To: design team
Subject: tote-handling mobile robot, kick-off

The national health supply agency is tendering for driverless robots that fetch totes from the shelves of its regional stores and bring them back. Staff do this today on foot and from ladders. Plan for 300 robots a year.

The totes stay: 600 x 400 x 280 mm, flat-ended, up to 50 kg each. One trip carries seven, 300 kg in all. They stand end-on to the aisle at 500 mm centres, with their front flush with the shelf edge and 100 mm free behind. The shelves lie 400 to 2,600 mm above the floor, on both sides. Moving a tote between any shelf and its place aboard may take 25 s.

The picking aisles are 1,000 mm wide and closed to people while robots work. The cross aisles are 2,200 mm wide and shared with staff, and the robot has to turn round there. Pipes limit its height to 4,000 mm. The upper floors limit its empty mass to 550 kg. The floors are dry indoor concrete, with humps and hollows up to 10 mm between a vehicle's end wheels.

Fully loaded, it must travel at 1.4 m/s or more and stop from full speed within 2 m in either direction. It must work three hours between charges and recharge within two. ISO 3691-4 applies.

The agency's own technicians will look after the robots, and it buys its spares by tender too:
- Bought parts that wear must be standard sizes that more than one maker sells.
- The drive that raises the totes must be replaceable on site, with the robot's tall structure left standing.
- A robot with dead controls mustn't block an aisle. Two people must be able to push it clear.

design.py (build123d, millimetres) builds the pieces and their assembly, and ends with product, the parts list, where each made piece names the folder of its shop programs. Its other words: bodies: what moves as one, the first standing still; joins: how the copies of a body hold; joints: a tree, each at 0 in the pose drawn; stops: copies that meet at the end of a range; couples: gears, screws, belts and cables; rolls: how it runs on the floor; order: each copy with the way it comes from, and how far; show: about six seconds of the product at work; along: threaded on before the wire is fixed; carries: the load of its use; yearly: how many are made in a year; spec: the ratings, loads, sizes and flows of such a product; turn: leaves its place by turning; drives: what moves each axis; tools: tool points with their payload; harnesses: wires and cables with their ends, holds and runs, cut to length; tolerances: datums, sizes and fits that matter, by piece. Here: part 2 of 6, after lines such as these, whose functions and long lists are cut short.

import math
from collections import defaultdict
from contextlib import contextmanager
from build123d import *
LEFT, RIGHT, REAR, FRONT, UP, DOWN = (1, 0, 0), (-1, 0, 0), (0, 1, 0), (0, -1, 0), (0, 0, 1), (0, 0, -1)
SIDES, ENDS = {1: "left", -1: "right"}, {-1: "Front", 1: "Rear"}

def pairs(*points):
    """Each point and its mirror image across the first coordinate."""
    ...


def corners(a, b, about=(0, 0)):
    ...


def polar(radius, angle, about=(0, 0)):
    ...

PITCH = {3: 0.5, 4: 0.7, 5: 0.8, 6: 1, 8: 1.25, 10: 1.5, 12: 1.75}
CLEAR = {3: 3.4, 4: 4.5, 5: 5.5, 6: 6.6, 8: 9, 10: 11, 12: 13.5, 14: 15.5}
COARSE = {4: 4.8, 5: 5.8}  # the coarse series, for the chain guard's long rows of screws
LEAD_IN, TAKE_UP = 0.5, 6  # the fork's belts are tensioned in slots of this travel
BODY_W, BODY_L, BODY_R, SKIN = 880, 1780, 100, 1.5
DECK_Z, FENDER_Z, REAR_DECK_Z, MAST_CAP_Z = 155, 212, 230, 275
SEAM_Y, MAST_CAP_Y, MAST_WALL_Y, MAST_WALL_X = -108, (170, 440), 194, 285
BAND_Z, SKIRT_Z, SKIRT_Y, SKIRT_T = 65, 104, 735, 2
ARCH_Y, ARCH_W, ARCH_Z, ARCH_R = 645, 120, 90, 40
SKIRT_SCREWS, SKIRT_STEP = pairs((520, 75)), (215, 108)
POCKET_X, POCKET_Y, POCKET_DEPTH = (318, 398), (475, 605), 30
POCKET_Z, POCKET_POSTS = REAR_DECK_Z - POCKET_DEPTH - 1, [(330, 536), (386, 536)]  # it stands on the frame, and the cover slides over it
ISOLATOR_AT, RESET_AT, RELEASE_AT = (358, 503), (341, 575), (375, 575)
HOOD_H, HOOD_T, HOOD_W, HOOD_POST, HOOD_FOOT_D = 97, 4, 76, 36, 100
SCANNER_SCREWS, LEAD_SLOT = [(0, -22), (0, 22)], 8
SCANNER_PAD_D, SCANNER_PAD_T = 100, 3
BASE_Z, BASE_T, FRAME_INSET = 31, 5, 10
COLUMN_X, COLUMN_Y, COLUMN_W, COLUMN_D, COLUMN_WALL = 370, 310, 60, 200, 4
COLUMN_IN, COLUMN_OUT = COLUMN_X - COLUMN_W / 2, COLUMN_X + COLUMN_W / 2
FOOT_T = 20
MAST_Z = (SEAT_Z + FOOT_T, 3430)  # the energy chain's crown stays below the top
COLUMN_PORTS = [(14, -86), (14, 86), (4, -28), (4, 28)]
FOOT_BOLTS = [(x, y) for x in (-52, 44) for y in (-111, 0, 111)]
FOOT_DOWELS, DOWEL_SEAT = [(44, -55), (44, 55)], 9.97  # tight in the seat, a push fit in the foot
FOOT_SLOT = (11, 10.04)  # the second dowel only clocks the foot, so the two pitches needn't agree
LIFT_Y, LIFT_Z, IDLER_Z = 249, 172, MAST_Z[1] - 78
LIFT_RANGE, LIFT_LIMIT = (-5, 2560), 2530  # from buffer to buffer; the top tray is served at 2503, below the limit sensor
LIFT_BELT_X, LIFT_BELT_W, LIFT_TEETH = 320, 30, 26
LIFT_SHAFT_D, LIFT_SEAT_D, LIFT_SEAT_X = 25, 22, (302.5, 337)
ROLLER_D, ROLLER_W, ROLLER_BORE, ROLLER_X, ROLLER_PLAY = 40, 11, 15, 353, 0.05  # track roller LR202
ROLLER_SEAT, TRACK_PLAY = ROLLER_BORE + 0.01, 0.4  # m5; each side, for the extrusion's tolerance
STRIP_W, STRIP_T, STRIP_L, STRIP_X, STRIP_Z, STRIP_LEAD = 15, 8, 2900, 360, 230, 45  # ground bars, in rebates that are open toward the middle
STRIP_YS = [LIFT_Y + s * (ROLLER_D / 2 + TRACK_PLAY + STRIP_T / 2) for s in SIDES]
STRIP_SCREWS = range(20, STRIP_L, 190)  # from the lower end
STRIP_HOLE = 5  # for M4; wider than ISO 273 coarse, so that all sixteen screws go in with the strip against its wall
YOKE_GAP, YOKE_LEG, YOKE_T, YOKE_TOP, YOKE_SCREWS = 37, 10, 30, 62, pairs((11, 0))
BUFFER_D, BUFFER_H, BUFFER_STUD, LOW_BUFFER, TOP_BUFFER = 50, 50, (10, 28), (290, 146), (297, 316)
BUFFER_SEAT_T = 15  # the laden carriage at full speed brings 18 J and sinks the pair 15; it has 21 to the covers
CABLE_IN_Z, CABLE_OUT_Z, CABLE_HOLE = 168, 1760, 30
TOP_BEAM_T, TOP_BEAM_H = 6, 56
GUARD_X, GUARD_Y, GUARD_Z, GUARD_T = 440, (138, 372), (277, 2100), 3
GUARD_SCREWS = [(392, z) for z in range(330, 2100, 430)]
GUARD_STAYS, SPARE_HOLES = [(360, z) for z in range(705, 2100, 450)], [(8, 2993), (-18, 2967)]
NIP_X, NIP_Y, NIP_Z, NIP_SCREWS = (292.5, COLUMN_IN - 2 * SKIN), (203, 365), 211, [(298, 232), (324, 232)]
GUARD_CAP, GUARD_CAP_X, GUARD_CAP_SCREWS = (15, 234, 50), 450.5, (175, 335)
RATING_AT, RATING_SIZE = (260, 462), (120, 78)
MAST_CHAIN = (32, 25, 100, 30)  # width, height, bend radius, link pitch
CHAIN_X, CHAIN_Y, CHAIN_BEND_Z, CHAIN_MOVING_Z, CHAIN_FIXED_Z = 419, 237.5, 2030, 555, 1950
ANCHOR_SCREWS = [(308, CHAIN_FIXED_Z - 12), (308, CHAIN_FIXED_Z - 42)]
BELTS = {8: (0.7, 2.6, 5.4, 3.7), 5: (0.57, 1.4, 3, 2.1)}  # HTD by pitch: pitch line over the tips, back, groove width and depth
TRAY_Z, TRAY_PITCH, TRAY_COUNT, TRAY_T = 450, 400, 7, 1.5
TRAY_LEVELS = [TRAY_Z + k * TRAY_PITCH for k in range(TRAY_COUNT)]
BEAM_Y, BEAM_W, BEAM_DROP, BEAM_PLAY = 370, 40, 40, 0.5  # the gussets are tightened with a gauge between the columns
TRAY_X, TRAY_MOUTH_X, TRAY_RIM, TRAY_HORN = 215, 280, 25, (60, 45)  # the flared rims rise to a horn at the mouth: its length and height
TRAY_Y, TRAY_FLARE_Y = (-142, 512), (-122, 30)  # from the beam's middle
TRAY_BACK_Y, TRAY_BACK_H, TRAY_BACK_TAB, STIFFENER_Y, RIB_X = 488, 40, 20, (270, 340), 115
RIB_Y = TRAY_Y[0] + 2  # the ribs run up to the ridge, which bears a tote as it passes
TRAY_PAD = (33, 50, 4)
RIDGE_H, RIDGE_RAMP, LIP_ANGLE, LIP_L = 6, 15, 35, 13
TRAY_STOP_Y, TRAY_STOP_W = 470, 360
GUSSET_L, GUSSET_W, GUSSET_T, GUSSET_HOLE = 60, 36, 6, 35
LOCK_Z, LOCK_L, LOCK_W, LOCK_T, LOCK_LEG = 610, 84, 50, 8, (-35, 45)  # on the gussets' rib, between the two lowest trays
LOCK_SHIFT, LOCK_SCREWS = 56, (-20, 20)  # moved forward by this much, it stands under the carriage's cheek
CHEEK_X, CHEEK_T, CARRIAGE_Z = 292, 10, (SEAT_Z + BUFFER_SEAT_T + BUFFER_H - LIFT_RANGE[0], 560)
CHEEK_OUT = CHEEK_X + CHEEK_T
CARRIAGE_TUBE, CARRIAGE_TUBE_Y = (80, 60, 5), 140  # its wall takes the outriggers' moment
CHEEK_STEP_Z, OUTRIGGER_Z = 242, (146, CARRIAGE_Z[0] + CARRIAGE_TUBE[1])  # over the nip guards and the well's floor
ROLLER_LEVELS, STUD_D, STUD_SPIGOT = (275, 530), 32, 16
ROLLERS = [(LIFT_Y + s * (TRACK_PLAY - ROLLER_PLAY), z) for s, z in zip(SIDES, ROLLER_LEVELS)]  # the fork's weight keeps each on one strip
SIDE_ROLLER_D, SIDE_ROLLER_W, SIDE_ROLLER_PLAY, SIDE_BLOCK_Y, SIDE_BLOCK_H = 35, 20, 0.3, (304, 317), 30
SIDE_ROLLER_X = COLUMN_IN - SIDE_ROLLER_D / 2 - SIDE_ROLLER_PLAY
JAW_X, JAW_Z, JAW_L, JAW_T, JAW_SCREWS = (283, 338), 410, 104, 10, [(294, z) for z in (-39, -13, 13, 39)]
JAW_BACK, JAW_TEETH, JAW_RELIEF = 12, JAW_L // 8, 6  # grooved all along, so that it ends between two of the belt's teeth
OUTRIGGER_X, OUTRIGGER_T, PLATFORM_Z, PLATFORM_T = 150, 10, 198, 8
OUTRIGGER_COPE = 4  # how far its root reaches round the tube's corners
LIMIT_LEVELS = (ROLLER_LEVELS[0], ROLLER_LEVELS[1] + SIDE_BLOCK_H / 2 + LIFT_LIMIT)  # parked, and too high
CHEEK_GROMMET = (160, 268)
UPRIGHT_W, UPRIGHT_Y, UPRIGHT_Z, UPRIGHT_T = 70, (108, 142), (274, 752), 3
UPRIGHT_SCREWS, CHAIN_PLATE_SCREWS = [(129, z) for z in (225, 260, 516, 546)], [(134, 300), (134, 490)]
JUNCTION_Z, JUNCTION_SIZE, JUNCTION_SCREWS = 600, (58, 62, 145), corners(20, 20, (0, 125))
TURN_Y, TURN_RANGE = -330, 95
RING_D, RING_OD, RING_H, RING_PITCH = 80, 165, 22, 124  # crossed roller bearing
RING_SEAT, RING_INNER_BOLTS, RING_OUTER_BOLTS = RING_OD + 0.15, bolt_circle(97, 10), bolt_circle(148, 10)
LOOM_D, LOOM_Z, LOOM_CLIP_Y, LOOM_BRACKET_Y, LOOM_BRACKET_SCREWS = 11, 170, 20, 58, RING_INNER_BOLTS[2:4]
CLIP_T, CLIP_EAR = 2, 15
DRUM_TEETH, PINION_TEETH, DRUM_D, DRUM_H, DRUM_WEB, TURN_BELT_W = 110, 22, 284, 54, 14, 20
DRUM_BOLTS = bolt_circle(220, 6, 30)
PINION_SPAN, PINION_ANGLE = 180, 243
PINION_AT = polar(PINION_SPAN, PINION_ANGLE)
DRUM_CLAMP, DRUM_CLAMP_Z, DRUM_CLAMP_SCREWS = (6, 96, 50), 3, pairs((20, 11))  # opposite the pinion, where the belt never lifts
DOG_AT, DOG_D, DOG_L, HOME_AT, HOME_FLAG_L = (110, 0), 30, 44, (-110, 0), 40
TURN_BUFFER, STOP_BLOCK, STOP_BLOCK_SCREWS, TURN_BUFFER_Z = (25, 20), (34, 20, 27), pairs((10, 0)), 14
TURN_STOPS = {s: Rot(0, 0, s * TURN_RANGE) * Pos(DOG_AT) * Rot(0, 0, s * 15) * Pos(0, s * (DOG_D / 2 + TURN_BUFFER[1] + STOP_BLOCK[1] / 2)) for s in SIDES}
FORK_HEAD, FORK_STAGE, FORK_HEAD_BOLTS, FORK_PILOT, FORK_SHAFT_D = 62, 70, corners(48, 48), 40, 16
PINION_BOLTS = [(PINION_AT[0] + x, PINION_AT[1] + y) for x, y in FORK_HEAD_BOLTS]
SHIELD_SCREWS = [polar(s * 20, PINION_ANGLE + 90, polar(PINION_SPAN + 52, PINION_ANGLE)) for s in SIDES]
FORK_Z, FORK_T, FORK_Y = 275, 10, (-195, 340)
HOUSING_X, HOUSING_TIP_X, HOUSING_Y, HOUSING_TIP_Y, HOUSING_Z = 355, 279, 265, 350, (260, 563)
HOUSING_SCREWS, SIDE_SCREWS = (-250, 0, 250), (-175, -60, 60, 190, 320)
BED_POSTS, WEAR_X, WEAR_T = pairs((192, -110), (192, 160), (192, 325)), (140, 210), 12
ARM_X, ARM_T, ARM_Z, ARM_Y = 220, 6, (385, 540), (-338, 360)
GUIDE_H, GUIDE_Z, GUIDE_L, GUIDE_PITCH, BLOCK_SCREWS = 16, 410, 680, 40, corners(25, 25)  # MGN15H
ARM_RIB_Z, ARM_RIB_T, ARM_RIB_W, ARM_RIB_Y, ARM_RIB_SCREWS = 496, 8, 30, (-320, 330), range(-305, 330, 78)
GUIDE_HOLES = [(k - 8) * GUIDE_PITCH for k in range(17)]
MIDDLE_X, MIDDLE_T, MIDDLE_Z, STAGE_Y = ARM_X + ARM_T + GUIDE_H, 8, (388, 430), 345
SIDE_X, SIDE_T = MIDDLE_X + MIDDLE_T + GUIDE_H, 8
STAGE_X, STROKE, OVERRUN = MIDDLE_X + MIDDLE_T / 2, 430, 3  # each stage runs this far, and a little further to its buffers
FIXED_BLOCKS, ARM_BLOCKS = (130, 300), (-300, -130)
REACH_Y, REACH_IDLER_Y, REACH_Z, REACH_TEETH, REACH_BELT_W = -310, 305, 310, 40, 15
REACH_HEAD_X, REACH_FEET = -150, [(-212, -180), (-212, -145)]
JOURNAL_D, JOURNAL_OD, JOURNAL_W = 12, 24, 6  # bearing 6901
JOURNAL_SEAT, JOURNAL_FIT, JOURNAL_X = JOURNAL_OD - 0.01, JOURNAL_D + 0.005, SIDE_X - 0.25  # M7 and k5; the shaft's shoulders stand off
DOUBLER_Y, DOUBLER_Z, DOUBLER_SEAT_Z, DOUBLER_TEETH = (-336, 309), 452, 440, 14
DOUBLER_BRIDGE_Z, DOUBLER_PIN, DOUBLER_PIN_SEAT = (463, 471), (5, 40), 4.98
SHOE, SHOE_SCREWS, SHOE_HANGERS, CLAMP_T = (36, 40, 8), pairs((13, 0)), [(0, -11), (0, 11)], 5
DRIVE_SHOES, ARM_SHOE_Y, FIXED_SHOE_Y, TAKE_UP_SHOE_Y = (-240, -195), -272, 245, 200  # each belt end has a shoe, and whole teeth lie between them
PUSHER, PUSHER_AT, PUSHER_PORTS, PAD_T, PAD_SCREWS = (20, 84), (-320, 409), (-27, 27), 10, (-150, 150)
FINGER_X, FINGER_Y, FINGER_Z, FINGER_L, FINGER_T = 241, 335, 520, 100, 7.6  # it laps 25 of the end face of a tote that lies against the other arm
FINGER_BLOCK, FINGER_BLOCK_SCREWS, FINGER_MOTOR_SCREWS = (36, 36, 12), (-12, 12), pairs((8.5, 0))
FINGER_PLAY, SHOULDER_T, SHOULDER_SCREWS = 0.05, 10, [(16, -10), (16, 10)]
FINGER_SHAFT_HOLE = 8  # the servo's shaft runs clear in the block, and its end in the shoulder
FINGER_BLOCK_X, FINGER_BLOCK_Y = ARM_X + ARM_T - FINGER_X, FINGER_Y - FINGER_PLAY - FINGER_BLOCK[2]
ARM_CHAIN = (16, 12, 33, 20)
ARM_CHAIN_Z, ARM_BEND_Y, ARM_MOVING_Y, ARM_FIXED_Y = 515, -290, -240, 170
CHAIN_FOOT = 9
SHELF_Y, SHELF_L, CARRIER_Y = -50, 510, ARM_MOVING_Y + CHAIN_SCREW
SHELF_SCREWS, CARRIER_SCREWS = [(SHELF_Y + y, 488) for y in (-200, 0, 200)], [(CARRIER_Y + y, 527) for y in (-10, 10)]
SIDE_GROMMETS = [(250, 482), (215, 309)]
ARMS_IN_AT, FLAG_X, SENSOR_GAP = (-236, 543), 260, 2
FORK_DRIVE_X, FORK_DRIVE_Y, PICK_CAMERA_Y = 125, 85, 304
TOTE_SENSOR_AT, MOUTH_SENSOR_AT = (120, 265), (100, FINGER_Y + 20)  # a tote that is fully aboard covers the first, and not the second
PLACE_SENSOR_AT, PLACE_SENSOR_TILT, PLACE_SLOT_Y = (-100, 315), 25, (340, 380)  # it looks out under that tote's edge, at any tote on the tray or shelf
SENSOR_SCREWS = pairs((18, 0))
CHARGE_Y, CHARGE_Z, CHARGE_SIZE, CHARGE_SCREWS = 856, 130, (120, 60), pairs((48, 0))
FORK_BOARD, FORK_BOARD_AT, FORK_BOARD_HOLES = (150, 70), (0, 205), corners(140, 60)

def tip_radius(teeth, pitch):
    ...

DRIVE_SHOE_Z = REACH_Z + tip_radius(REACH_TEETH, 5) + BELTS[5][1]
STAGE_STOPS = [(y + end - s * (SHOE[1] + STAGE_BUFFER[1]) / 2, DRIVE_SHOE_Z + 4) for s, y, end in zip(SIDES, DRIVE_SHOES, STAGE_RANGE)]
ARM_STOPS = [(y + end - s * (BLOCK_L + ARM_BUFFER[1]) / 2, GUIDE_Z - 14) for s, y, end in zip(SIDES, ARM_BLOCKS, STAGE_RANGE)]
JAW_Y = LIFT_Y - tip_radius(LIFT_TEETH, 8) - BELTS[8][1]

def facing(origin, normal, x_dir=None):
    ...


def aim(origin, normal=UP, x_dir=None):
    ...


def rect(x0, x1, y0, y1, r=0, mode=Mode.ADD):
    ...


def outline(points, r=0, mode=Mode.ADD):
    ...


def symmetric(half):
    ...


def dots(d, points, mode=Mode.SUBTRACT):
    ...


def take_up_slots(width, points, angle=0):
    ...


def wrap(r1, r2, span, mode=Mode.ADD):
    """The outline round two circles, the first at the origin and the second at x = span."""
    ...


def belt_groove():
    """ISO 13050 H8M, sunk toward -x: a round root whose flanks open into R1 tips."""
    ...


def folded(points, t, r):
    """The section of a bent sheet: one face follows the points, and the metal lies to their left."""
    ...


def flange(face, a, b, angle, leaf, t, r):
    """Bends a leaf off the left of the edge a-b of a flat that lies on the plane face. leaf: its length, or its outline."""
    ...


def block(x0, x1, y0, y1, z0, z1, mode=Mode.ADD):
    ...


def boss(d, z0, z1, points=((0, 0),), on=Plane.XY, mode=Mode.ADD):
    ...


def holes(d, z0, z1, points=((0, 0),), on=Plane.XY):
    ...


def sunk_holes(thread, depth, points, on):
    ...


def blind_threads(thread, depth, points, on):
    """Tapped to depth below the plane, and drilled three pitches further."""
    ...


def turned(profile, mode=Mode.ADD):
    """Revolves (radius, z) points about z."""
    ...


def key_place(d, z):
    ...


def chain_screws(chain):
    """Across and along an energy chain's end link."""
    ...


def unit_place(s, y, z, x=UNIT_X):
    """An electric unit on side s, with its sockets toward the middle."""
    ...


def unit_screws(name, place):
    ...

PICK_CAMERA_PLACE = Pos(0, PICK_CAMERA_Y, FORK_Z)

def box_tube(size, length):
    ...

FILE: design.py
def make_rear_band():
    x, y = BODY_W / 2, BODY_L / 2
    with BuildPart() as part:
        with BuildSketch(Plane.XY.offset(BAND_Z)):
            folded([(x, SEAM_Y + 1), (x, y), (-x, y), (-x, SEAM_Y + 1)], SKIN, BODY_R - SKIN)
        extrude(amount=MAST_CAP_Z - SKIN - BAND_Z)
        block(-BODY_W, BODY_W, SEAM_Y, SKIRT_Y, 0, SKIRT_Z, Mode.SUBTRACT)
        block(-BODY_W, BODY_W, SKIRT_STEP[0], SKIRT_Y, 0, SKIRT_STEP[1], Mode.SUBTRACT)
        block(-BODY_W, BODY_W, SEAM_Y, MAST_CAP_Y[0], DECK_Z - SKIN, MAST_CAP_Z, Mode.SUBTRACT)
        block(-BODY_W, BODY_W, MAST_CAP_Y[1], BODY_L, REAR_DECK_Z - SKIN, MAST_CAP_Z, Mode.SUBTRACT)
        with BuildSketch(Plane.XZ.offset(-y)):  # charging window and vents
            with Locations((0, CHARGE_Z)):
                RectangleRounded(CHARGE_SIZE[0] + 4, CHARGE_SIZE[1] + 4, 4)
            with Locations(*pairs((200, 160))), GridLocations(14, 1, 8, 1):
                SlotOverall(60, 5, rotation=90)
        extrude(amount=SKIN, mode=Mode.SUBTRACT)
    return part.part


def mast_cap(s):
    x0, x1, inner = COLUMN_OUT + 2, BODY_W / 2, COLUMN_IN
    y0, y1, back = MAST_CAP_Y[0] + 2 * SKIN, MAST_CAP_Y[1] - 2 * SKIN, COLUMN_Y + COLUMN_D / 2 + 2
    with BuildPart() as part:
        with BuildSketch():
            outline([(x0, y0), (x1 - SKIN, y0), (x1 - SKIN, y0 + 2), (x1, y0 + 2), (x1, y1 - 2), (x1 - SKIN, y1 - 2), (x1 - SKIN, y1),
                     (inner, y1), (inner, back), (x0, back)])
        extrude(amount=SKIN)
        flange(Plane.XY, (x1 - SKIN, y0), (x0, y0), -90, MAST_CAP_Z - DECK_Z - 2 * SKIN, SKIN, SKIN)
        flange(Plane.XY, (inner, y1), (x1 - SKIN, y1), -90, MAST_CAP_Z - REAR_DECK_Z - 2 * SKIN, SKIN, SKIN)
        if s < 0:
            mirror(about=Plane.YZ, mode=Mode.REPLACE)
    return part.part


def make_left_mast_cap():
    return mast_cap(1)


def make_right_mast_cap():
    return mast_cap(-1)


def make_switch_pocket():
    (x0, x1), (y0, y1) = [(a + SKIN, b - SKIN) for a, b in (POCKET_X, POCKET_Y)]
    with BuildPart() as part:
        block(x0, x1, y0, y1, 0, SKIN)
        for a, b in (((x0, y0 + 1), (x0, y1 - 1)), ((x0 + 1, y1), (x1 - 1, y1)), ((x1, y1 - 1), (x1, y0 + 1)), ((x1 - 1, y0), (x0 + 1, y0))):
            flange(Plane.XY, a, b, 90, POCKET_DEPTH - 2 * SKIN, SKIN, SKIN)
        holes(22.3, 0, SKIN, [ISOLATOR_AT, RESET_AT, RELEASE_AT])  # IEC 60947-5-1
        holes(CLEAR[5], 0, SKIN, POCKET_POSTS)
    return part.part


def make_skirt():
    with BuildPart() as part:
        with BuildSketch():
            rect(-SKIRT_Y + 0.5, SKIRT_Y - 0.5, BASE_Z, SKIRT_Z - 0.5, 2)
            rect(SKIRT_STEP[0] + 0.5, SKIRT_Y - 0.5, BASE_Z, SKIRT_STEP[1] - 0.5, 2)
            for y in (-ARCH_Y, ARCH_Y):
                rect(y - ARCH_W / 2, y + ARCH_W / 2, -ARCH_R, ARCH_Z, ARCH_R, Mode.SUBTRACT)
            dots(CLEAR[5], SKIRT_SCREWS)
        extrude(amount=SKIRT_T)
    return part.part


def make_scanner_hood():
    """Round foot, narrow post in the scanner's blind sector, and cap. The scanner slides in from +x, its lead hanging through the foot's slot."""
    r = HOOD_FOOT_D / 2
    with BuildPart() as part:
        with BuildSketch(Plane.YZ):
            folded([(0, 0), (52, 0), (52, HOOD_H), (-36, HOOD_H), (-36, HOOD_H - 20)], HOOD_T, HOOD_T)
        extrude(amount=HOOD_W / 2, both=True)
        with BuildSketch():
            Circle(r)
            rect(-r, r, 36, r, mode=Mode.SUBTRACT)
        extrude(amount=HOOD_T)
        for s in SIDES:
            block(s * HOOD_POST / 2, s * r, 32, 60, 0, HOOD_H, Mode.SUBTRACT)
        holes(CLEAR[4], 0, HOOD_T, SCANNER_SCREWS)
        holes(18, 0, HOOD_T)
        block(0, r, -LEAD_SLOT / 2, LEAD_SLOT / 2, 0, HOOD_T, Mode.SUBTRACT)
    return part.part


def make_scanner_pad():
    """Under the deck, it spreads a knock on the hood"""
    with BuildPart() as part:
        with BuildSketch():
            Circle(SCANNER_PAD_D / 2)
            dots(18, [(0, 0)])
            dots(CLEAR[4], SCANNER_SCREWS)
        extrude(amount=SCANNER_PAD_T)
    return part.part


# ---------------------------------------------------------------- Mast

def column_section():
    """Of the left column: the roller channel opens toward -x, and the middle chamber carries cables."""
    x, y, wall = COLUMN_W / 2, COLUMN_D / 2, COLUMN_WALL
    mid, track = LIFT_Y - COLUMN_Y, ROLLER_D / 2 + TRACK_PLAY
    with BuildSketch() as chambers:
        rect(wall - x, x - wall, wall - y, y - wall)
        rect(-x, 1, -y, mid + track + STRIP_T + wall, mode=Mode.SUBTRACT)
        rect(-x, 14 - x, BEAM_Y - COLUMN_Y - 9, BEAM_Y - COLUMN_Y + 9, mode=Mode.SUBTRACT)  # rib for the gusset screws
        for px, py in COLUMN_PORTS[:2]:
            rect(px - 9, x + 9, py - math.copysign(9, py), math.copysign(y + 9, py), 8, Mode.SUBTRACT)
        for px, py in COLUMN_PORTS[2:]:
            rect(px if py < 0 else -x, x, py - wall / 2, py + wall / 2, mode=Mode.SUBTRACT)
            dots(19, [(px, py)])
        rect(0, COLUMN_PORTS[0][0], -y, mid - track, mode=Mode.SUBTRACT)  # metal behind the guide strips' screws
        rect(0, COLUMN_PORTS[2][0], mid + track, COLUMN_PORTS[2][1], mode=Mode.SUBTRACT)
    with BuildSketch() as section:
        RectangleRounded(COLUMN_W, COLUMN_D, 3)
        add(chambers.sketch, mode=Mode.SUBTRACT)
        rect(-x, -3, mid - track, mid + track, mode=Mode.SUBTRACT)
        rect(-x, STRIP_X - COLUMN_X, mid - track - STRIP_T, mid + track + STRIP_T, mode=Mode.SUBTRACT)  # the rebates' walls take the rollers' load
        dots(10 - PITCH[10], COLUMN_PORTS)
    return section.sketch


def column(s):
    """Heights are those above the floor."""
    x, wall = COLUMN_W / 2, COLUMN_WALL
    gussets = [(BEAM_Y - COLUMN_Y, z - BEAM_DROP + k * (BEAM_W / 2 + GUSSET_HOLE)) for z in TRAY_LEVELS for k in (-1, 1)]
    section = column_section()
    with BuildPart() as part:
        extrude(Pos(0, 0, MAST_Z[0]) * section, MAST_Z[1] - MAST_Z[0])
        holes(10, MAST_Z[0], MAST_Z[0] + 28, COLUMN_PORTS)
        holes(10, MAST_Z[1] - 28, MAST_Z[1], COLUMN_PORTS)
        holes(8, -x, 14 - x, gussets + [(BEAM_Y - COLUMN_Y, LOCK_Z + z) for z in LOCK_SCREWS], Plane.YZ)
        holes(CABLE_HOLE, -x, wall - x, [(0, CABLE_IN_Z)], Plane.YZ)
        holes(4, -x, wall - x, [(y - COLUMN_Y, z) for y, z in NIP_SCREWS], Plane.YZ)
        blind_threads(4, 8.5, [(y - COLUMN_Y, -STRIP_Z - z) for y in STRIP_YS for z in STRIP_SCREWS], facing((STRIP_X - COLUMN_X, 0, 0), RIGHT))
        if s > 0:
            holes(CABLE_HOLE, x - wall, x, [(0, CABLE_OUT_Z)], Plane.YZ)
            holes(4, x - wall, x, [(y - COLUMN_Y, z) for y, z in ANCHOR_SCREWS + GUARD_STAYS], Plane.YZ)
            blind_threads(5, 8.5, [(y - COLUMN_Y, z) for y, z in GUARD_SCREWS], Plane.YZ.offset(x))
        else:
            holes(12, -x, wall - x, [(0, z) for z in LIMIT_LEVELS], Plane.YZ)  # M12 x 1 limit sensors
            blind_threads(4, 3, SPARE_HOLES, Plane.XZ.offset(COLUMN_D / 2))
            mirror(about=Plane.YZ, mode=Mode.REPLACE)
    return part.part


def make_left_column():
    return column(1)


def make_right_column():
    return column(-1)


def make_guide_strip():
    """The roller runs on its -y face, and is led on by the bevel at the top."""
    y = STRIP_T / 2
    with BuildPart() as part:
        with BuildSketch(Plane.YZ):
            outline([(-y, 0), (y, 0), (y, STRIP_L), (-y, STRIP_L - STRIP_T * math.tan(math.radians(STRIP_LEAD)))])
        extrude(amount=STRIP_W / 2, both=True)
        holes(STRIP_HOLE, -STRIP_W / 2, STRIP_W / 2, [(0, z) for z in STRIP_SCREWS], Plane.YZ)
    return part.part


def make_mast_foot():
    """Drawn underside up, with the counterbores for the column's screws"""
    with BuildPart() as part:
        with BuildSketch():
            rect(-70, 58, -125, 125, 8)
            for s in SIDES:  # lets the lift pulley by
                rect(-90, -20, s * 24, s * 98, 8, Mode.SUBTRACT)
            dots(CLEAR[12], FOOT_BOLTS)
            dots(10, FOOT_DOWELS[:1])
            with Locations(FOOT_DOWELS[1]):
                SlotOverall(*FOOT_SLOT, rotation=90, mode=Mode.SUBTRACT)
            dots(CLEAR[10], COLUMN_PORTS)
        extrude(amount=-FOOT_T)
        holes(18, -11, 0, COLUMN_PORTS)
    return part.part


def make_top_beam():
    y, hem = COLUMN_D / 2 + 12, TOP_BEAM_T - TOP_BEAM_H
    with BuildPart() as part:
        with BuildSketch(Plane.YZ):
            folded([(-y, hem), (-y, 0), (y, 0), (y, hem)], TOP_BEAM_T, 10)
        extrude(amount=COLUMN_OUT, both=True)
        holes(CLEAR[10], 0, TOP_BEAM_T, pairs(*[(COLUMN_X + px, py) for px, py in COLUMN_PORTS]))
        holes(CLEAR[10], 0, TOP_BEAM_T, pairs((TOP_BUFFER[0], TOP_BUFFER[1] - COLUMN_Y)))
        holes(CLEAR[8], 0, TOP_BEAM_T, pairs(*[(LIFT_BELT_X + px, LIFT_Y - COLUMN_Y) for px, _ in YOKE_SCREWS]))
        holes(16, 0, TOP_BEAM_T, pairs((COLUMN_X, 0)))  # M16 x 1.5 for beacon and aerial
    return part.part


def make_idler_yoke():
    inner, outer = YOKE_GAP / 2, YOKE_GAP / 2 + YOKE_LEG
    with BuildPart() as part:
        with BuildSketch():
            rect(-outer, outer, -15, YOKE_TOP, 2)
            rect(-inner, inner, -30, 44, 6.5, Mode.SUBTRACT)
        extrude(amount=YOKE_T / 2, both=True)
        holes(12.5, -outer, -inner, on=Plane.YZ)
        holes(12, inner, outer, on=Plane.YZ)
        holes(8, -YOKE_TOP, -40, YOKE_SCREWS, Plane.XZ)
    return part.part


def tapped_post(d, length, thread, depth):
    with BuildPart() as part:
        boss(d, 0, length)
        chamfer(part.edges().filter_by(GeomType.CIRCLE), LEAD_IN)
        blind_threads(thread, depth, [(0, 0)], Plane.XY.offset(length))
        blind_threads(thread, depth, [(0, 0)], facing((0, 0, 0), DOWN))
    return part.part


def make_buffer_post():
    return tapped_post(30, MAST_Z[1] - CARRIAGE_Z[1] - LIFT_RANGE[1] - BUFFER_H, BUFFER_STUD[0], BUFFER_STUD[1] + 3)


def make_buffer_seat():
    """It raises the low buffer above the deck"""
    with BuildPart() as part:
        boss(BUFFER_D, 0, BUFFER_SEAT_T)
        holes(CLEAR[BUFFER_STUD[0]], 0, BUFFER_SEAT_T)
    return part.part


def make_lift_shaft():
    r, seat, (x0, x1) = LIFT_SHAFT_D / 2 - 0.005, LIFT_SEAT_D / 2 - 0.01, LIFT_SEAT_X
    half = [(r, x0 - LEAD_IN), (r - LEAD_IN, x0), (seat, x0), (seat, x1 - 1), (seat - 1, x1), (0, x1)]
    keys = [key_place(d, z) * parallel_key(d) for d, z in ((LIFT_SHAFT_D, 0), (LIFT_SEAT_D, LIFT_BELT_X), (LIFT_SEAT_D, -LIFT_BELT_X))]
    with BuildPart() as part:
        turned(half + [(r, -z) for r, z in reversed(half)])
        add(keys, mode=Mode.SUBTRACT)
    return part.part


def nip_guard(s):
    """It roofs the lift pulley, and leaves each strand of the belt a slot too narrow for a finger"""
    (x0, x1), (y0, y1), strand = NIP_X, NIP_Y, tip_radius(LIFT_TEETH, 8)
    roof = Plane.XY.offset(NIP_Z)
    with BuildPart() as part:
        with BuildSketch(roof):
            rect(x0, x1, y0, y1)
            rect(x0, STRIP_X, LIFT_Y - ROLLER_D / 2 + 1, LIFT_Y + ROLLER_D / 2 - 1, 3)  # a tongue shuts the column's track
            for y in (LIFT_Y - strand, LIFT_Y + strand):
                rect(LIFT_BELT_X - LIFT_BELT_W / 2 - 3, COLUMN_X, y - 5.5, y + 5.5, 2, Mode.SUBTRACT)
        extrude(amount=SKIN)
        flange(roof, (x1, y0), (x0, y0), -90, 64, SKIN, SKIN)
        for edge in (((x0, y0 + 2), (x0, y1 - 2)), ((x0 + 2, y1), (x1, y1))):  # up to the rear deck
            flange(roof, *edge, 90, REAR_DECK_Z - NIP_Z - 4 * SKIN, SKIN, SKIN)
        flange(roof, (x1, NIP_SCREWS[1][0] + 8), (x1, NIP_SCREWS[0][0] - 8), 90, 26, SKIN, SKIN)
        holes(CLEAR[4], x1, COLUMN_IN, NIP_SCREWS, Plane.YZ)
        if s < 0:
            mirror(about=Plane.YZ, mode=Mode.REPLACE)
    return part.part


def make_left_nip_guard():
    return nip_guard(1)


def make_right_nip_guard():
    return nip_guard(-1)


def make_chain_guard():
    (y0, y1), (z0, z1), t = GUARD_Y, GUARD_Z, GUARD_T
    with BuildPart() as part:
        with BuildSketch(Plane.XY.offset(z0)):
            folded([(GUARD_X, y0), (GUARD_X, y1), (COLUMN_OUT + t, y1), (COLUMN_OUT + t, y1 + 30)], t, t)
        extrude(amount=z1 - z0 - 2 * t)
        flange(Plane.YZ.offset(GUARD_X - t), (y0, z1 - 2 * t), (y1 - 10, z1 - 2 * t), 90, GUARD_CAP[0], t, t)
        holes(COARSE[5], COLUMN_OUT, COLUMN_OUT + t, GUARD_SCREWS, Plane.YZ)
        holes(COARSE[4], GUARD_X - t, GUARD_X, GUARD_STAYS, Plane.YZ)
        holes(CLEAR[5], z1 - t, z1, [(GUARD_CAP_X, y) for y in GUARD_CAP_SCREWS])
    return part.part


def make_guard_cap():
    w, length, h = GUARD_CAP
    with BuildPart() as part:
        block(-w / 2, w / 2, 0, length, -h / 2, h / 2)
        blind_threads(5, 12, [(0, GUARD_Y[0] - y) for y in GUARD_CAP_SCREWS], facing((0, 0, -h / 2), DOWN))
    return part.part


def make_rating_plate():
    with BuildPart() as part:
        with BuildSketch():
            RectangleRounded(*RATING_SIZE, 3)
        extrude(amount=0.5)
    return part.part


def make_carriage_lock():
    """It bears the carriage while the lift drive is out. Its front holes park it, and its rear holes hold it under the cheek."""
    low, top = LOCK_LEG
    with BuildPart() as part:
        with BuildSketch(Plane.XZ):
            folded([(0, low), (0, top), (-LOCK_W, top)], LOCK_T, LOCK_T)
        extrude(amount=LOCK_L / 2, both=True)
        holes(CLEAR[8], -LOCK_T, 0, [(y, z) for y in (-LOCK_SHIFT / 2, LOCK_SHIFT / 2) for z in LOCK_SCREWS], Plane.YZ)
    return part.part


def make_chain_anchor():
    back = CHAIN_Y + MAST_CHAIN[2] + MAST_CHAIN[1] / 2 + CHAIN_FOOT
    with BuildPart() as part:
        with BuildSketch():
            folded([(CHAIN_X + MAST_CHAIN[0] / 2 + 1.5, back + 2), (COLUMN_OUT, back + 2), (COLUMN_OUT, back - 58)], 2, 1)
        extrude(amount=-54)
        holes(CLEAR[4], COLUMN_OUT, COLUMN_OUT + 2, [(y, z - CHAIN_FIXED_Z) for y, z in ANCHOR_SCREWS], Plane.YZ)
        holes(CLEAR[5], -back - 2, -back, [(CHAIN_X + x, -z) for x, z in chain_screws(MAST_CHAIN)], Plane.XZ)
    return part.part


# ---------------------------------------------------------------- Trays; the origin lies in the floor's top, over the beam

def make_tray_beam():
    h = BEAM_W / 2
    with BuildPart() as part:
        with BuildSketch():
            RectangleRounded(BEAM_W, BEAM_W, 3)
            with PolarLocations(0, 4):  # 8 mm T-slots
                outline(symmetric([(4.1, h + 1), (4.1, h - 4), (10, h - 4), (10, h - 7), (4.5, h - 12.5)]), mode=Mode.SUBTRACT)
            dots(6.8, [(0, 0)])
            dots(5, corners(30, 30))
        extrude(amount=COLUMN_IN - BEAM_PLAY, both=True)
        holes(CLEAR[8], -h, h, [(0, s * (COLUMN_IN - GUSSET_HOLE)) for s in SIDES], Plane.XZ)
    return part.part


def make_tray():
    """The ridge across its mouth keeps a tote in at 0.4 g; the fingers draw 50 kg over it with 250 to 315 N, at a friction of 0.3 to 0.4."""
    (y0, y1), (f0, f1), t = TRAY_Y, TRAY_FLARE_Y, TRAY_T
    floor, mouth, throat = Plane.XY.offset(-t), Vector(TRAY_MOUTH_X - 3, f0), Vector(TRAY_X, f1)
    relief, crest = (throat - mouth).normalized() * 3, (y0 - RIDGE_H / math.tan(math.radians(RIDGE_RAMP)), RIDGE_H)
    heel, toe = throat - 2 * relief, mouth + relief
    span = (toe - heel).length
    horn = [(0, 0), (span, 0), (span, TRAY_HORN[1] - t), (span - 10, TRAY_HORN[1] - t), (span - TRAY_HORN[0], TRAY_RIM - t), (0, TRAY_RIM - t)]
    rims = [(Vector(TRAY_X, y1 - 72), Vector(TRAY_X, f1 + 6)), (Vector(TRAY_X, y1 - 2), Vector(TRAY_X, y1 - 48))]
    with BuildPart() as part:
        with BuildSketch(floor):
            outline(symmetric([(mouth.X, f0), (TRAY_X, f1), (TRAY_X, y1)]))
            dots(16, pairs((RIB_X, 0)))  # access to the screws
        extrude(amount=t)
        flange(floor, heel, toe, 90, horn, t, t)
        flange(floor, (-toe.X, toe.Y), (-heel.X, heel.Y), 90, [(span - u, v) for u, v in reversed(horn)], t, t)
        for a, b in rims:
            flange(floor, a, b, 90, TRAY_RIM - t, t, t)
            flange(floor, (-b.X, b.Y), (-a.X, a.Y), 90, TRAY_RIM - t, t, t)
        flange(floor, (2 - TRAY_X, y1), (TRAY_X - 2, y1), 90, TRAY_RIM - t, t, t)
        with BuildSketch(Plane.YZ):  # ridge and lead-in lip
            folded([(f0, 0), (y0, 0), crest, polar(LIP_L, 180 + LIP_ANGLE, crest)], t, t)
        extrude(amount=mouth.X, both=True)
    return part.part


def make_tray_stop():
    """It keeps the tote's far end 25 inside the fingers' reach"""
    with BuildPart() as part:
        with BuildSketch(Plane.YZ):
            folded([(TRAY_STOP_Y, TRAY_RIM), (TRAY_STOP_Y, 0), (TRAY_BACK_Y, 0)], TRAY_T, TRAY_T)
        extrude(amount=TRAY_STOP_W / 2, both=True)
    return part.part


def make_tray_cheek():
    """It bears against the back of the beam."""
    y0, y1, deep = BEAM_W / 2, TRAY_BACK_Y - TRAY_BACK_TAB, BEAM_DROP + BEAM_W / 2 - 3
    with BuildPart() as part:
        with BuildSketch():
            outline([(y0, -TRAY_T), (y0, -deep), (200, -deep), (y1, -TRAY_BACK_H), (y1, -TRAY_T)])
            for y in (190, 240):
                rect(y - 12, y + 12, -42, -12, 5, Mode.SUBTRACT)
        extrude(amount=TRAY_T)
    return part.part


def make_tray_back():
    x, y = TRAY_X - 1, TRAY_BACK_Y
    with BuildPart() as part:
        with BuildSketch(Plane.XY.offset(-TRAY_T)):
            folded([(x, y - TRAY_BACK_TAB), (x, y), (-x, y), (-x, y - TRAY_BACK_TAB)], TRAY_T, TRAY_T)
        extrude(amount=TRAY_T - TRAY_BACK_H)
    return part.part


def make_tray_rib():
    low = BEAM_W / 2 - BEAM_DROP
    with BuildPart() as part:
        with BuildSketch(Plane.XZ.offset(-RIB_Y)):
            folded([(-20, -TRAY_T), (-20, low), (20, low), (20, -TRAY_T)], TRAY_T, TRAY_T)
        extrude(amount=RIB_Y - STIFFENER_Y[0])
        holes(CLEAR[8], low, low + TRAY_T)
    return part.part


def make_tray_pad():
    """Inside the rib, it leads the screw's pull into both webs."""
    with BuildPart() as part:
        with BuildSketch():
            RectangleRounded(*TRAY_PAD[:2], 3)
            dots(CLEAR[8], [(0, 0)])
        extrude(amount=TRAY_PAD[2])
    return part.part


def make_tray_stiffener():
    y0, y1 = STIFFENER_Y
    with BuildPart() as part:
        with BuildSketch(Plane.YZ):
            folded([(y0, -TRAY_T), (y0, -36), (y1, -36), (y1, -TRAY_T)], TRAY_T, TRAY_T)
        extrude(amount=TRAY_X - 1 - TRAY_T, both=True)
    return part.part


# ---------------------------------------------------------------- Carriage

def make_carriage_cheek():
    (z0, z1), front = CARRIAGE_Z, CARRIAGE_TUBE_Y - CARRIAGE_TUBE[0] / 2 - 5
    with BuildPart() as part:
        with BuildSketch():
            outline([(front, z0), (186, z0), (194, CHEEK_STEP_Z), (338, CHEEK_STEP_Z), (338, z1), (118, z1), (118, 502), (195, 478), (195, 345),
                     (118, 272), (118, 255), (front, 247)], 5)
            rect(150, JAW_Y + 18, JAW_Z - JAW_L / 2 - 2, JAW_Z + JAW_L / 2 + 2, 2, Mode.SUBTRACT)
            dots(STUD_SPIGOT, ROLLERS)
            dots(26, [CHEEK_GROMMET])
            dots(6, UPRIGHT_SCREWS)
        extrude(amount=CHEEK_T)
    return part.part


def make_carriage_tube():
    return box_tube(CARRIAGE_TUBE, 2 * CHEEK_X)

def make_outrigger():
    """Its root is as deep as the tube, coped to it and welded all round, so that it bears on the tube's top and bottom walls"""
    (w, h, t), tube = CARRIAGE_TUBE, CARRIAGE_TUBE_Y - TURN_Y
    root, z0, top = tube - w / 2 + OUTRIGGER_COPE, CARRIAGE_Z[0], PLATFORM_Z - PLATFORM_T
    keel, crest = OUTRIGGER_Z
    with BuildPart() as part:
        with BuildSketch():
            outline([(-70, top), (-70, top - 25), (0, keel), (190, keel), (215, z0), (root, z0), (root, crest), (185, crest), (158, top)])
            rect(tube - w / 2, tube + w / 2, z0, z0 + h, 2 * t, Mode.SUBTRACT)
            dots(5, [(LOOM_CLIP_Y, LOOM_Z - CLIP_EAR)])
        extrude(amount=OUTRIGGER_T)
    return part.part


def make_platform():
    x = OUTRIGGER_X + OUTRIGGER_T + 6
    with BuildPart() as part:
        with BuildSketch() as sketch:
            rect(-x, x, -DRUM_D / 2 - 3, 150)
            fillet(sketch.vertices().group_by(Axis.Y)[0], 100)
            dots(130, [(0, 0)])
            dots(CLEAR[8], DRUM_BOLTS)
        extrude(amount=PLATFORM_T)
    return part.part


def make_roller_block():
    with BuildPart() as part:
        block(CHEEK_OUT - SIDE_ROLLER_X, COLUMN_IN - 2 * SENSOR_GAP - SIDE_ROLLER_X, -SIDE_BLOCK_H / 2, SIDE_BLOCK_H / 2, SIDE_BLOCK_Y[0] - SIDE_BLOCK_Y[1], 0)
        holes(12, SIDE_BLOCK_Y[0] - SIDE_BLOCK_Y[1], 0)
    return part.part


def make_roller_stud():
    spigot, seat = STUD_SPIGOT / 2 - 0.015, ROLLER_SEAT / 2
    z0, z1 = ROLLER_X - CHEEK_OUT - ROLLER_W / 2, ROLLER_X - CHEEK_OUT + ROLLER_W / 2
    with BuildPart() as part:
        turned([(0, 1 - CHEEK_T), (spigot - LEAD_IN, 1 - CHEEK_T), (spigot, 1.5 - CHEEK_T), (spigot, 0), (STUD_D / 2, 0), (STUD_D / 2, z0 - 2), (10, z0), (seat, z0),
                (seat, z1), (7.15, z1), (7.15, z1 + 1.1), (seat, z1 + 1.1), (seat, z1 + 3), (seat - LEAD_IN, z1 + 3.5), (0, z1 + 3.5)])  # groove for DIN 471 15
        blind_threads(8, 16, [(0, 0)], facing((0, 0, 1 - CHEEK_T), DOWN))
    return part.part


def make_belt_anvil():
    with BuildPart() as part:
        with BuildSketch():
            rect(*JAW_X, -JAW_L / 2 - 2, JAW_L / 2 + 2)
            dots(CLEAR[6], JAW_SCREWS)
        extrude(amount=JAW_T)
    return part.part


def make_belt_jaw():
    """It rocks on its heel and presses the belt's teeth into its grooves"""
    (_, back, _, depth), edge, groove = BELTS[8], LIFT_BELT_X - LIFT_BELT_W / 2, belt_groove()
    with BuildPart() as part:
        with BuildSketch():
            rect(*JAW_X, -JAW_L / 2, JAW_L / 2, 2)
            dots(6, JAW_SCREWS)
        extrude(amount=-back - JAW_BACK)
        block(JAW_X[0] + 5, JAW_X[1], -JAW_L, JAW_L, -back, 0, Mode.SUBTRACT)
        block(edge - JAW_RELIEF, edge, -JAW_L, JAW_L, -back - depth, 0, Mode.SUBTRACT)  # the cutters run out here
        with BuildSketch(Plane((edge, 0, -back), UP, LEFT)):
            with GridLocations(1, 8, 1, JAW_TEETH):
                add(groove)
        extrude(amount=JAW_X[1] - edge, mode=Mode.SUBTRACT)
    return part.part


def make_upright():
    """Carries the junction box where the mast cables meet the fork's loom."""
    x0, x1, (y0, y1), (z0, z1), t = CHEEK_OUT, CHEEK_OUT + UPRIGHT_W, UPRIGHT_Y, UPRIGHT_Z, UPRIGHT_T
    with BuildPart() as part:
        with BuildSketch(Plane.XY.offset(z0)):
            folded([(x0, y1), (x0, y0), (x1, y0), (x1, y1)], t, t)
        extrude(amount=z1 - z0)
        block(x0 + 9, x1 - 9, y0, y0 + t, z1, z1 + 30)
        block(x0, x0 + t, y0 + 9, y1, UPRIGHT_SCREWS[0][1] - 12, z0)
        holes(CLEAR[6], x0, x0 + t, UPRIGHT_SCREWS, Plane.YZ)
        holes(12, x1 - t, x1, UPRIGHT_SCREWS[2:], Plane.YZ)  # access, behind the chain plate
        holes(CLEAR[5], x1 - t, x1, CHAIN_PLATE_SCREWS, Plane.YZ)
        holes(CLEAR[4], -t, 0, JUNCTION_SCREWS, facing(((x0 + x1) / 2, y0, JUNCTION_Z), FRONT))
    return part.part


def make_chain_plate():
    x0, y, z0 = CHEEK_OUT + UPRIGHT_W, CHAIN_Y - MAST_CHAIN[2] - MAST_CHAIN[1] / 2 - CHAIN_FOOT - 2, UPRIGHT_Z[0]
    with BuildPart() as part:
        with BuildSketch(Plane.XY.offset(z0)):
            folded([(x0, y + 27), (x0, y), (BODY_W / 2 + 4, y)], 2, 2)
        extrude(amount=CHAIN_MOVING_Z - z0)
        with BuildSketch(Plane.XZ.offset(-y)):
            rect(x0 + 12, x0 + 26, z0 + 40, CHAIN_MOVING_Z - 40, 5)
        extrude(amount=-2, mode=Mode.SUBTRACT)
        holes(CLEAR[5], x0, x0 + 2, CHAIN_PLATE_SCREWS, Plane.YZ)
        holes(CLEAR[5], -y - 2, -y, [(CHAIN_X + x, CHAIN_MOVING_Z - z) for x, z in chain_screws(MAST_CHAIN)], Plane.XZ)
    return part.part


# ---------------------------------------------------------------- Fork

def make_turn_drum():
    """The fixed pulley, which also seats the turn bearing."""
    tip, groove = tip_radius(DRUM_TEETH, 8), belt_groove()
    seat, shelf = RING_SEAT / 2, DRUM_H - TURN_BELT_W - 2
    with BuildPart() as part:
        turned([(67, 0), (DRUM_D / 2 - 1, 0), (DRUM_D / 2, 1), (DRUM_D / 2, shelf), (tip, shelf), (tip, DRUM_H), (128, DRUM_H), (128, DRUM_WEB + 4),
                (seat + LEAD_IN, DRUM_WEB + 4), (seat, DRUM_WEB + 4 - LEAD_IN), (seat, DRUM_WEB), (67, DRUM_WEB)])
        with BuildSketch(Plane.XY.offset(shelf)):
            with PolarLocations(tip, DRUM_TEETH):
                add(groove)
        extrude(amount=DRUM_H - shelf, mode=Mode.SUBTRACT)
        holes(5, 0, DRUM_H, [*RING_OUTER_BOLTS, HOME_AT])
        holes(6, 0, DRUM_H, [tuple((stop * Pos(p)).position)[:2] for stop in TURN_STOPS.values() for p in STOP_BLOCK_SCREWS])
        holes(8, 0, DRUM_H, DRUM_BOLTS)
        blind_threads(6, 16, DRUM_CLAMP_SCREWS, Plane(Rot(0, 0, PINION_ANGLE - 180) * aim((DRUM_D / 2, 0, 0), LEFT)))
    return part.part


def make_drum_clamp():
    """It keeps six teeth of each end of the belt in the drum's grooves."""
    t, length, h = DRUM_CLAMP
    with BuildPart() as part:
        with BuildSketch(Plane.XY.offset(DRUM_CLAMP_Z)):
            rect(0, DRUM_D / 2 + t, -length / 2, length / 2)
            dots(DRUM_D, [(0, 0)])
        extrude(amount=h)
        holes(CLEAR[6], 0, DRUM_D, DRUM_CLAMP_SCREWS, Plane.YZ)
    return part.part


def make_turn_dog():
    with BuildPart() as part:
        boss(DOG_D, 0, DOG_L)
        chamfer(part.edges().filter_by(GeomType.CIRCLE), LEAD_IN)
        blind_threads(10, 18, [(0, 0)], Plane.XY.offset(DOG_L))
    return part.part


def make_stop_block():
    w, t, h = STOP_BLOCK
    with BuildPart() as part:
        block(-w / 2, w / 2, -t / 2, t / 2, 0, h)
        holes(CLEAR[6], 0, h, STOP_BLOCK_SCREWS)
        holes(6, -t, t, [(0, TURN_BUFFER_Z)], Plane.XZ)
    return part.part


def make_turn_hub():
    h, spigot = FORK_Z - FORK_T - PLATFORM_Z - DRUM_WEB - RING_H, RING_D / 2 - 0.015
    with BuildPart() as part:
        turned([(34, -5), (spigot - LEAD_IN, -5), (spigot, -4.5), (spigot, 0), (57, 0), (57, h), (spigot, h), (spigot, h + 4.5),
                (spigot - LEAD_IN, h + 5), (34, h + 5), (32, h + 3), (32, -3)])
        holes(CLEAR[5], 0, h, RING_INNER_BOLTS)
    return part.part


def make_loom_bracket():
    """It hangs under the turn bearing's inner ring, and carries the turning end of the loom's loop"""
    screw = LOOM_Z - CLIP_EAR - PLATFORM_Z - DRUM_WEB
    with BuildPart() as part:
        with BuildSketch(Plane.YZ):
            folded([(LOOM_BRACKET_Y, screw - 8), (LOOM_BRACKET_Y, 0), (RING_D / 2, 0)], 2, 2)
        extrude(amount=21, both=True)
        holes(CLEAR[5], -2, 0, LOOM_BRACKET_SCREWS)
        holes(CLEAR[5], -LOOM_BRACKET_Y, 0, [(0, screw)], Plane.XZ)
    return part.part


def make_fork_base():
    y0, y1 = FORK_Y
    drives = [p for s in SIDES for p in unit_screws("Fork drive", unit_place(s, FORK_DRIVE_Y, 0, FORK_DRIVE_X))]
    with BuildPart() as part:
        with BuildSketch() as sketch:
            outline([(-SIDE_X, y1), (-SIDE_X, y0), (-160, y0), (-130, y0 - 35), (-70, y0 - 35), (-40, y0), (SIDE_X, y0), (SIDE_X, y1)])
            fillet(sketch.vertices().filter_by_position(Axis.X, -200, 0), 15)
            rect(MOUTH_SENSOR_AT[0] - 28, MOUTH_SENSOR_AT[0] + 28, y1 - 20, MOUTH_SENSOR_AT[1] + 12, 6)
            rect(0, 230, -175, -135, 15, Mode.SUBTRACT)
            rect(80, 170, -110, -30, 15, Mode.SUBTRACT)
            dots(RING_D, [(0, 0)])
            take_up_slots(FORK_PILOT + 0.4, [PINION_AT], PINION_ANGLE)
            take_up_slots(CLEAR[5], PINION_BOLTS, PINION_ANGLE)
            dots(CLEAR[5], RING_INNER_BOLTS + BED_POSTS)
            dots(4, drives + unit_screws("Pick camera", PICK_CAMERA_PLACE) + SHIELD_SCREWS)
            with Locations(TOTE_SENSOR_AT, MOUTH_SENSOR_AT, PLACE_SENSOR_AT):
                dots(4, SENSOR_SCREWS)
            dots(6, REACH_FEET)
            dots(CLEAR[10], [DOG_AT])
            dots(12, [HOME_AT])  # M12 x 1
            with Locations(FORK_BOARD_AT):
                dots(3, FORK_BOARD_HOLES)
        extrude(amount=-FORK_T)
        for s in SIDES:
            blind_threads(5, 14, [(y, 0) for y in SIDE_SCREWS], facing((s * SIDE_X, 0, -FORK_T / 2), (s, 0, 0)))
    return part.part


def make_pinion_shield():
    """About the pinion, under the fork's base; x points away from the turn axis."""
    with BuildPart() as part:
        with BuildSketch(Plane.XY.offset(-2 * SKIN)):
            folded([(4, -38), (40, -38), (40, 38), (4, 38)], SKIN, SKIN)
        extrude(amount=-58)
        flange(Plane.YZ.offset(40 - SKIN), (-30, -2 * SKIN), (30, -2 * SKIN), 90, 18, SKIN, SKIN)
        holes(CLEAR[4], -SKIN, 0, [(52, -20), (52, 20)])
    return part.part


def block_holes(ys):
    return [(y + dy, GUIDE_Z + dz) for y in ys for dy, dz in BLOCK_SCREWS]


def shoe_holes(y):
    return [(y, DOUBLER_Z + dz) for dz, _ in SHOE_SCREWS]


PUSHER_SCREWS = [(PUSHER_AT[0], PUSHER_AT[1] + dz) for dz in PUSHER_PORTS]
FINGER_SCREWS = [(FINGER_BLOCK_Y + FINGER_BLOCK[2] / 2, FINGER_Z + dz) for dz in FINGER_BLOCK_SCREWS]
RIB_SCREWS = [(y, ARM_RIB_Z) for y in ARM_RIB_SCREWS]


def side_plate(s):
    """The fixed stage; its inner face lies on z = 0."""
    z0, z1 = HOUSING_Z[0] + SKIN, HOUSING_Z[1] - SKIN
    with BuildPart() as part:
        with BuildSketch():
            rect(-STAGE_Y, STAGE_Y, z0, z1, 3)
            for y0, y1 in ((-240, -60), (-30, 150)):
                rect(y0, y1, 295, 380, 20, Mode.SUBTRACT)
            rect(-240, 70, 405, 460, 20, Mode.SUBTRACT)
            dots(CLEAR[5], [(y, FORK_Z - FORK_T / 2) for y in SIDE_SCREWS])
            dots(CLEAR[3], block_holes(FIXED_BLOCKS))
            dots(CLEAR[4], shoe_holes(FIXED_SHOE_Y))
            dots(4, SHELF_SCREWS)
            dots(6, STAGE_STOPS)
            if s > 0:
                dots(12, [ARMS_IN_AT])  # M12 x 1
            take_up_slots(CLEAR[8], [(REACH_IDLER_Y, REACH_Z)])
            take_up_slots(CLEAR[4], shoe_holes(TAKE_UP_SHOE_Y))
            dots(13, PUSHER_SCREWS)  # access
            dots(20, [(REACH_Y, REACH_Z), *SIDE_GROMMETS])
        extrude(amount=SIDE_T)
        holes(JOURNAL_SEAT, 0, JOURNAL_W, [(REACH_Y, REACH_Z)])
        for z, way in ((z0, FRONT), (z1, REAR)):
            blind_threads(4, 10, [(y, 0) for y in HOUSING_SCREWS], facing((0, z, SIDE_T / 2), way))
        if s < 0:
            mirror(about=Plane.XY, mode=Mode.REPLACE)
    return part.part


def make_left_side_plate():
    return side_plate(1)


def make_right_side_plate():
    return side_plate(-1)


def make_middle_stage():
    """Each doubling idler lies in a notch, on a pin that is held above and below it."""
    (z0, z1), foot, (roof, top) = MIDDLE_Z, DRIVE_SHOE_Z + SHOE[2], DOUBLER_BRIDGE_Z
    y0, y1, (heel, toe), seat = DRIVE_SHOES[0] - SHOE[1] / 2, DRIVE_SHOES[1] + SHOE[1] / 2, DOUBLER_Y, DOUBLER_SEAT_Z
    nose = FINGER_Z - FINGER_L - 2.5  # under the stowed finger
    notch = [(-14, seat), (-14, roof), (9, roof), (9, top), (-28, top), (-36, z1)]  # from the idler, toward the near end
    with BuildPart() as part:
        with BuildSketch():
            outline([(-STAGE_Y, seat), (-STAGE_Y, z0), (y0 - 15, z0), (y0, foot), (y1, foot), (y1 + 15, z0), (STAGE_Y, z0), (STAGE_Y, nose),
                     (toe + 18, nose), (toe + 10, seat), *[(toe + y, z) for y, z in notch], *[(heel - y, z) for y, z in reversed(notch)]], 2)
            dots(3, [(y, GUIDE_Z) for y in GUIDE_HOLES])
            dots(4, ARM_STOPS)
            dots(11, PUSHER_SCREWS[1:])  # access
        extrude(amount=MIDDLE_T / 2, both=True)
        holes(DOUBLER_PIN_SEAT, -DOUBLER_PIN[1] - 3, 0, [(y, 0) for y in DOUBLER_Y], facing((0, top, 0), REAR))
        blind_threads(4, 10, [(shoe + y, 0) for shoe in DRIVE_SHOES for _, y in SHOE_HANGERS], facing((0, foot, 0), FRONT))
    return part.part


def inner_arm(s):
    """Its inner face lies on z = 0. The finger swings in through the slot."""
    (y0, y1), (z0, z1), heel = ARM_Y, ARM_Z, PUSHER_AT[1] - PUSHER[1] / 2
    inside = facing((0, 0, 0), DOWN)
    with BuildPart() as part:
        with BuildSketch():
            outline([(y0, z1), (y0, heel), (y0 + 30, heel), (y0 + 45, z0), (y1 - 25, z0), (y1, z0 + 25), (y1, z1)], 4)
            rect(FINGER_Y - 0.8, FINGER_Y + FINGER_T + 0.8, FINGER_Z - FINGER_L - 4, FINGER_Z + 11, 2, Mode.SUBTRACT)
            dots(CLEAR[5], PUSHER_SCREWS)
            dots(4, CARRIER_SCREWS)
        extrude(amount=ARM_T)
        sunk_holes(3, ARM_T, [(y, -z) for y, z in block_holes(ARM_BLOCKS)], inside)
        sunk_holes(4, ARM_T, [(y, -z) for y, z in shoe_holes(ARM_SHOE_Y) + FINGER_SCREWS + RIB_SCREWS], inside)
        if s < 0:
            mirror(about=Plane.XY, mode=Mode.REPLACE)
    return part.part


def make_left_inner_arm():
    return inner_arm(1)


def make_right_inner_arm():
    return inner_arm(-1)


def make_arm_rib():
    """On edge along the inner arm's outside, between the strands of its chain: it keeps the arm from splaying under the finger's pull"""
    y0, y1 = ARM_RIB_Y
    with BuildPart() as part:
        with BuildSketch():
            outline([(0, y0), (10, y0), (10, ARM_BEND_Y), (ARM_RIB_W, ARM_BEND_Y + 50), (ARM_RIB_W, y1), (0, y1)], 2)
        extrude(amount=ARM_RIB_T / 2, both=True)
        holes(4, 0, 10, [(ARM_RIB_SCREWS[0], 0)], Plane.YZ)
        blind_threads(4, 12, [(y, 0) for y in ARM_RIB_SCREWS[1:]], facing((0, 0, 0), RIGHT))
    return part.part


def make_belt_shoe():
    with BuildPart() as part:
        with BuildSketch():
            Rectangle(*SHOE[:2])
            dots(CLEAR[4], SHOE_SCREWS)
        extrude(amount=-SHOE[2])
        sunk_holes(4, SHOE[2], SHOE_HANGERS, Plane.XY)
    return part.part


def make_reach_shaft():
    r, journal, end = FORK_SHAFT_D / 2 - 0.01, JOURNAL_FIT / 2, SIDE_X + JOURNAL_W + 1
    half = [(r, JOURNAL_X - LEAD_IN), (r - LEAD_IN, JOURNAL_X), (journal, JOURNAL_X), (journal, end - LEAD_IN), (journal - LEAD_IN, end), (0, end)]
    keys = [key_place(FORK_SHAFT_D, z) * parallel_key(FORK_SHAFT_D) for z in (-STAGE_X, REACH_HEAD_X, STAGE_X)]
    with BuildPart() as part:
        turned(half + [(r, -z) for r, z in reversed(half)])
        add(keys, mode=Mode.SUBTRACT)
    return part.part


def make_reach_bracket():
    x, top, end = REACH_HEAD_X - FORK_HEAD / 2, REACH_Z + FORK_HEAD / 2, REACH_FEET[1][1] + 15
    with BuildPart() as part:
        with BuildSketch(Plane.XZ.offset(-end)):
            folded([(REACH_FEET[0][0] - 11, FORK_Z), (x, FORK_Z), (x, top)], 3, 3)
        extrude(amount=end - REACH_Y + FORK_HEAD / 2)
        block(x - 60, x - 3, REACH_Y - FORK_HEAD, FORK_Y[0], FORK_Z, top, Mode.SUBTRACT)
        block(x - 3, x, REACH_Y - FORK_HEAD, FORK_Y[0], FORK_Z, FORK_Z + 9, Mode.SUBTRACT)
        block(x - 3, x, REACH_Y - FORK_HEAD / 2, FORK_Y[0] - 30, top - FORK_HEAD, top)
        holes(32, x - 3, x, [(REACH_Y, REACH_Z)], Plane.YZ)
        holes(CLEAR[5], x - 3, x, [(REACH_Y + y, REACH_Z + z) for y, z in FORK_HEAD_BOLTS], Plane.YZ)
        holes(CLEAR[6], FORK_Z, FORK_Z + 3, REACH_FEET)
    return part.part


def make_pusher():
    w, h = PUSHER
    with BuildPart() as part:
        with BuildSketch():
            RectangleRounded(w, h, 1.5)
            with GridLocations(w, h / 3, 2, 2):
                Rectangle(8, 5, mode=Mode.SUBTRACT)
            with Locations((0, -h / 6), (0, h / 6)):
                RectangleRounded(7, 14, 2, mode=Mode.SUBTRACT)
            with Locations((0, 6 - h / 2), (0, h / 2 - 6)):
                RectangleRounded(15, 7, 2, mode=Mode.SUBTRACT)
            dots(5 - PITCH[5], [(0, z) for z in PUSHER_PORTS])
        extrude(amount=ARM_X, both=True)
        for s in SIDES:
            holes(5, s * (ARM_X - 14), s * ARM_X, [(0, z) for z in PUSHER_PORTS])
        holes(5, -w / 2, w / 2, [(0, x) for x in PAD_SCREWS], Plane.YZ)
    return part.part


def make_pusher_pad():
    with BuildPart() as part:
        with BuildSketch():
            RectangleRounded(380, 60, 8)
        extrude(amount=-PAD_T)
        sunk_holes(5, PAD_T, [(x, 0) for x in PAD_SCREWS], Plane.XY)
    return part.part


def make_finger_block():
    w, h, t = FINGER_BLOCK
    with BuildPart() as part:
        block(FINGER_BLOCK_X, FINGER_BLOCK_X + w, -h / 2, h / 2, 0, t)
        holes(FINGER_SHAFT_HOLE, 0, t)
        holes(4, 0, t, SHOULDER_SCREWS)
        sunk_holes(3, t, FINGER_MOTOR_SCREWS, Plane.XY.offset(t))
        blind_threads(4, 8, [(z, 0) for z in FINGER_BLOCK_SCREWS], facing((FINGER_BLOCK_X, 0, t / 2), RIGHT))
    return part.part


def make_finger_shoulder():
    """The finger runs between it and the block, so its pull stays off the servo's shaft"""
    x1, y, gap = FINGER_BLOCK_X + FINGER_BLOCK[0], FINGER_BLOCK[1] / 2, FINGER_T + 2 * FINGER_PLAY
    with BuildPart() as part:
        block(FINGER_BLOCK_X + 1, x1, -y, y, 0, gap + SHOULDER_T)
        block(FINGER_BLOCK_X, x1 - SHOULDER_T, -y, y, 0, gap, Mode.SUBTRACT)
        holes(FINGER_SHAFT_HOLE, gap, gap + SHOULDER_T)
        holes(CLEAR[4], 0, gap + SHOULDER_T, SHOULDER_SCREWS)
    return part.part


def make_finger():
    with BuildPart() as part:
        with BuildSketch():
            wrap(10, 6, FINGER_L - 6)
            dots(6, [(0, 0)])
        extrude(amount=FINGER_T)
        holes(4, -10, 0, [(0, FINGER_T / 2)], Plane.YZ)
    return part.part


def make_chain_shelf():
    """About the middle of its length, so that it serves either side"""
    z = ARM_CHAIN_Z - ARM_CHAIN[2] - ARM_CHAIN[1] / 2 - 2
    with BuildPart() as part:
        with BuildSketch(Plane.XZ):
            folded([(STAGE_X - 11, z), (SIDE_X, z), (SIDE_X, z + 22)], 2, 2)
        extrude(amount=SHELF_L / 2, both=True)
        holes(CLEAR[4], SIDE_X - 2, SIDE_X, [(y - SHELF_Y, z) for y, z in SHELF_SCREWS], Plane.YZ)
        holes(CLEAR[3], z, z + 2, [(STAGE_X + x, s * (ARM_FIXED_Y - SHELF_Y + y)) for x, y in chain_screws(ARM_CHAIN) for s in SIDES])
    return part.part


def make_chain_carrier():
    """Its outer leaf is the flag for the arms-in sensor."""
    x, z = ARM_X + ARM_T, ARM_CHAIN_Z + ARM_CHAIN[2] + ARM_CHAIN[1] / 2 + 2
    with BuildPart() as part:
        with BuildSketch(Plane.XZ):
            folded([(FLAG_X, z - 22), (FLAG_X, z), (x, z), (x, z - 38)], 2, 2)
        extrude(amount=18, both=True)
        holes(CLEAR[4], x, x + 2, [(y - CARRIER_Y, z) for y, z in CARRIER_SCREWS], Plane.YZ)
        holes(CLEAR[3], z - 2, z, [(STAGE_X + x, 0) for x, _ in chain_screws(ARM_CHAIN)])
    return part.part
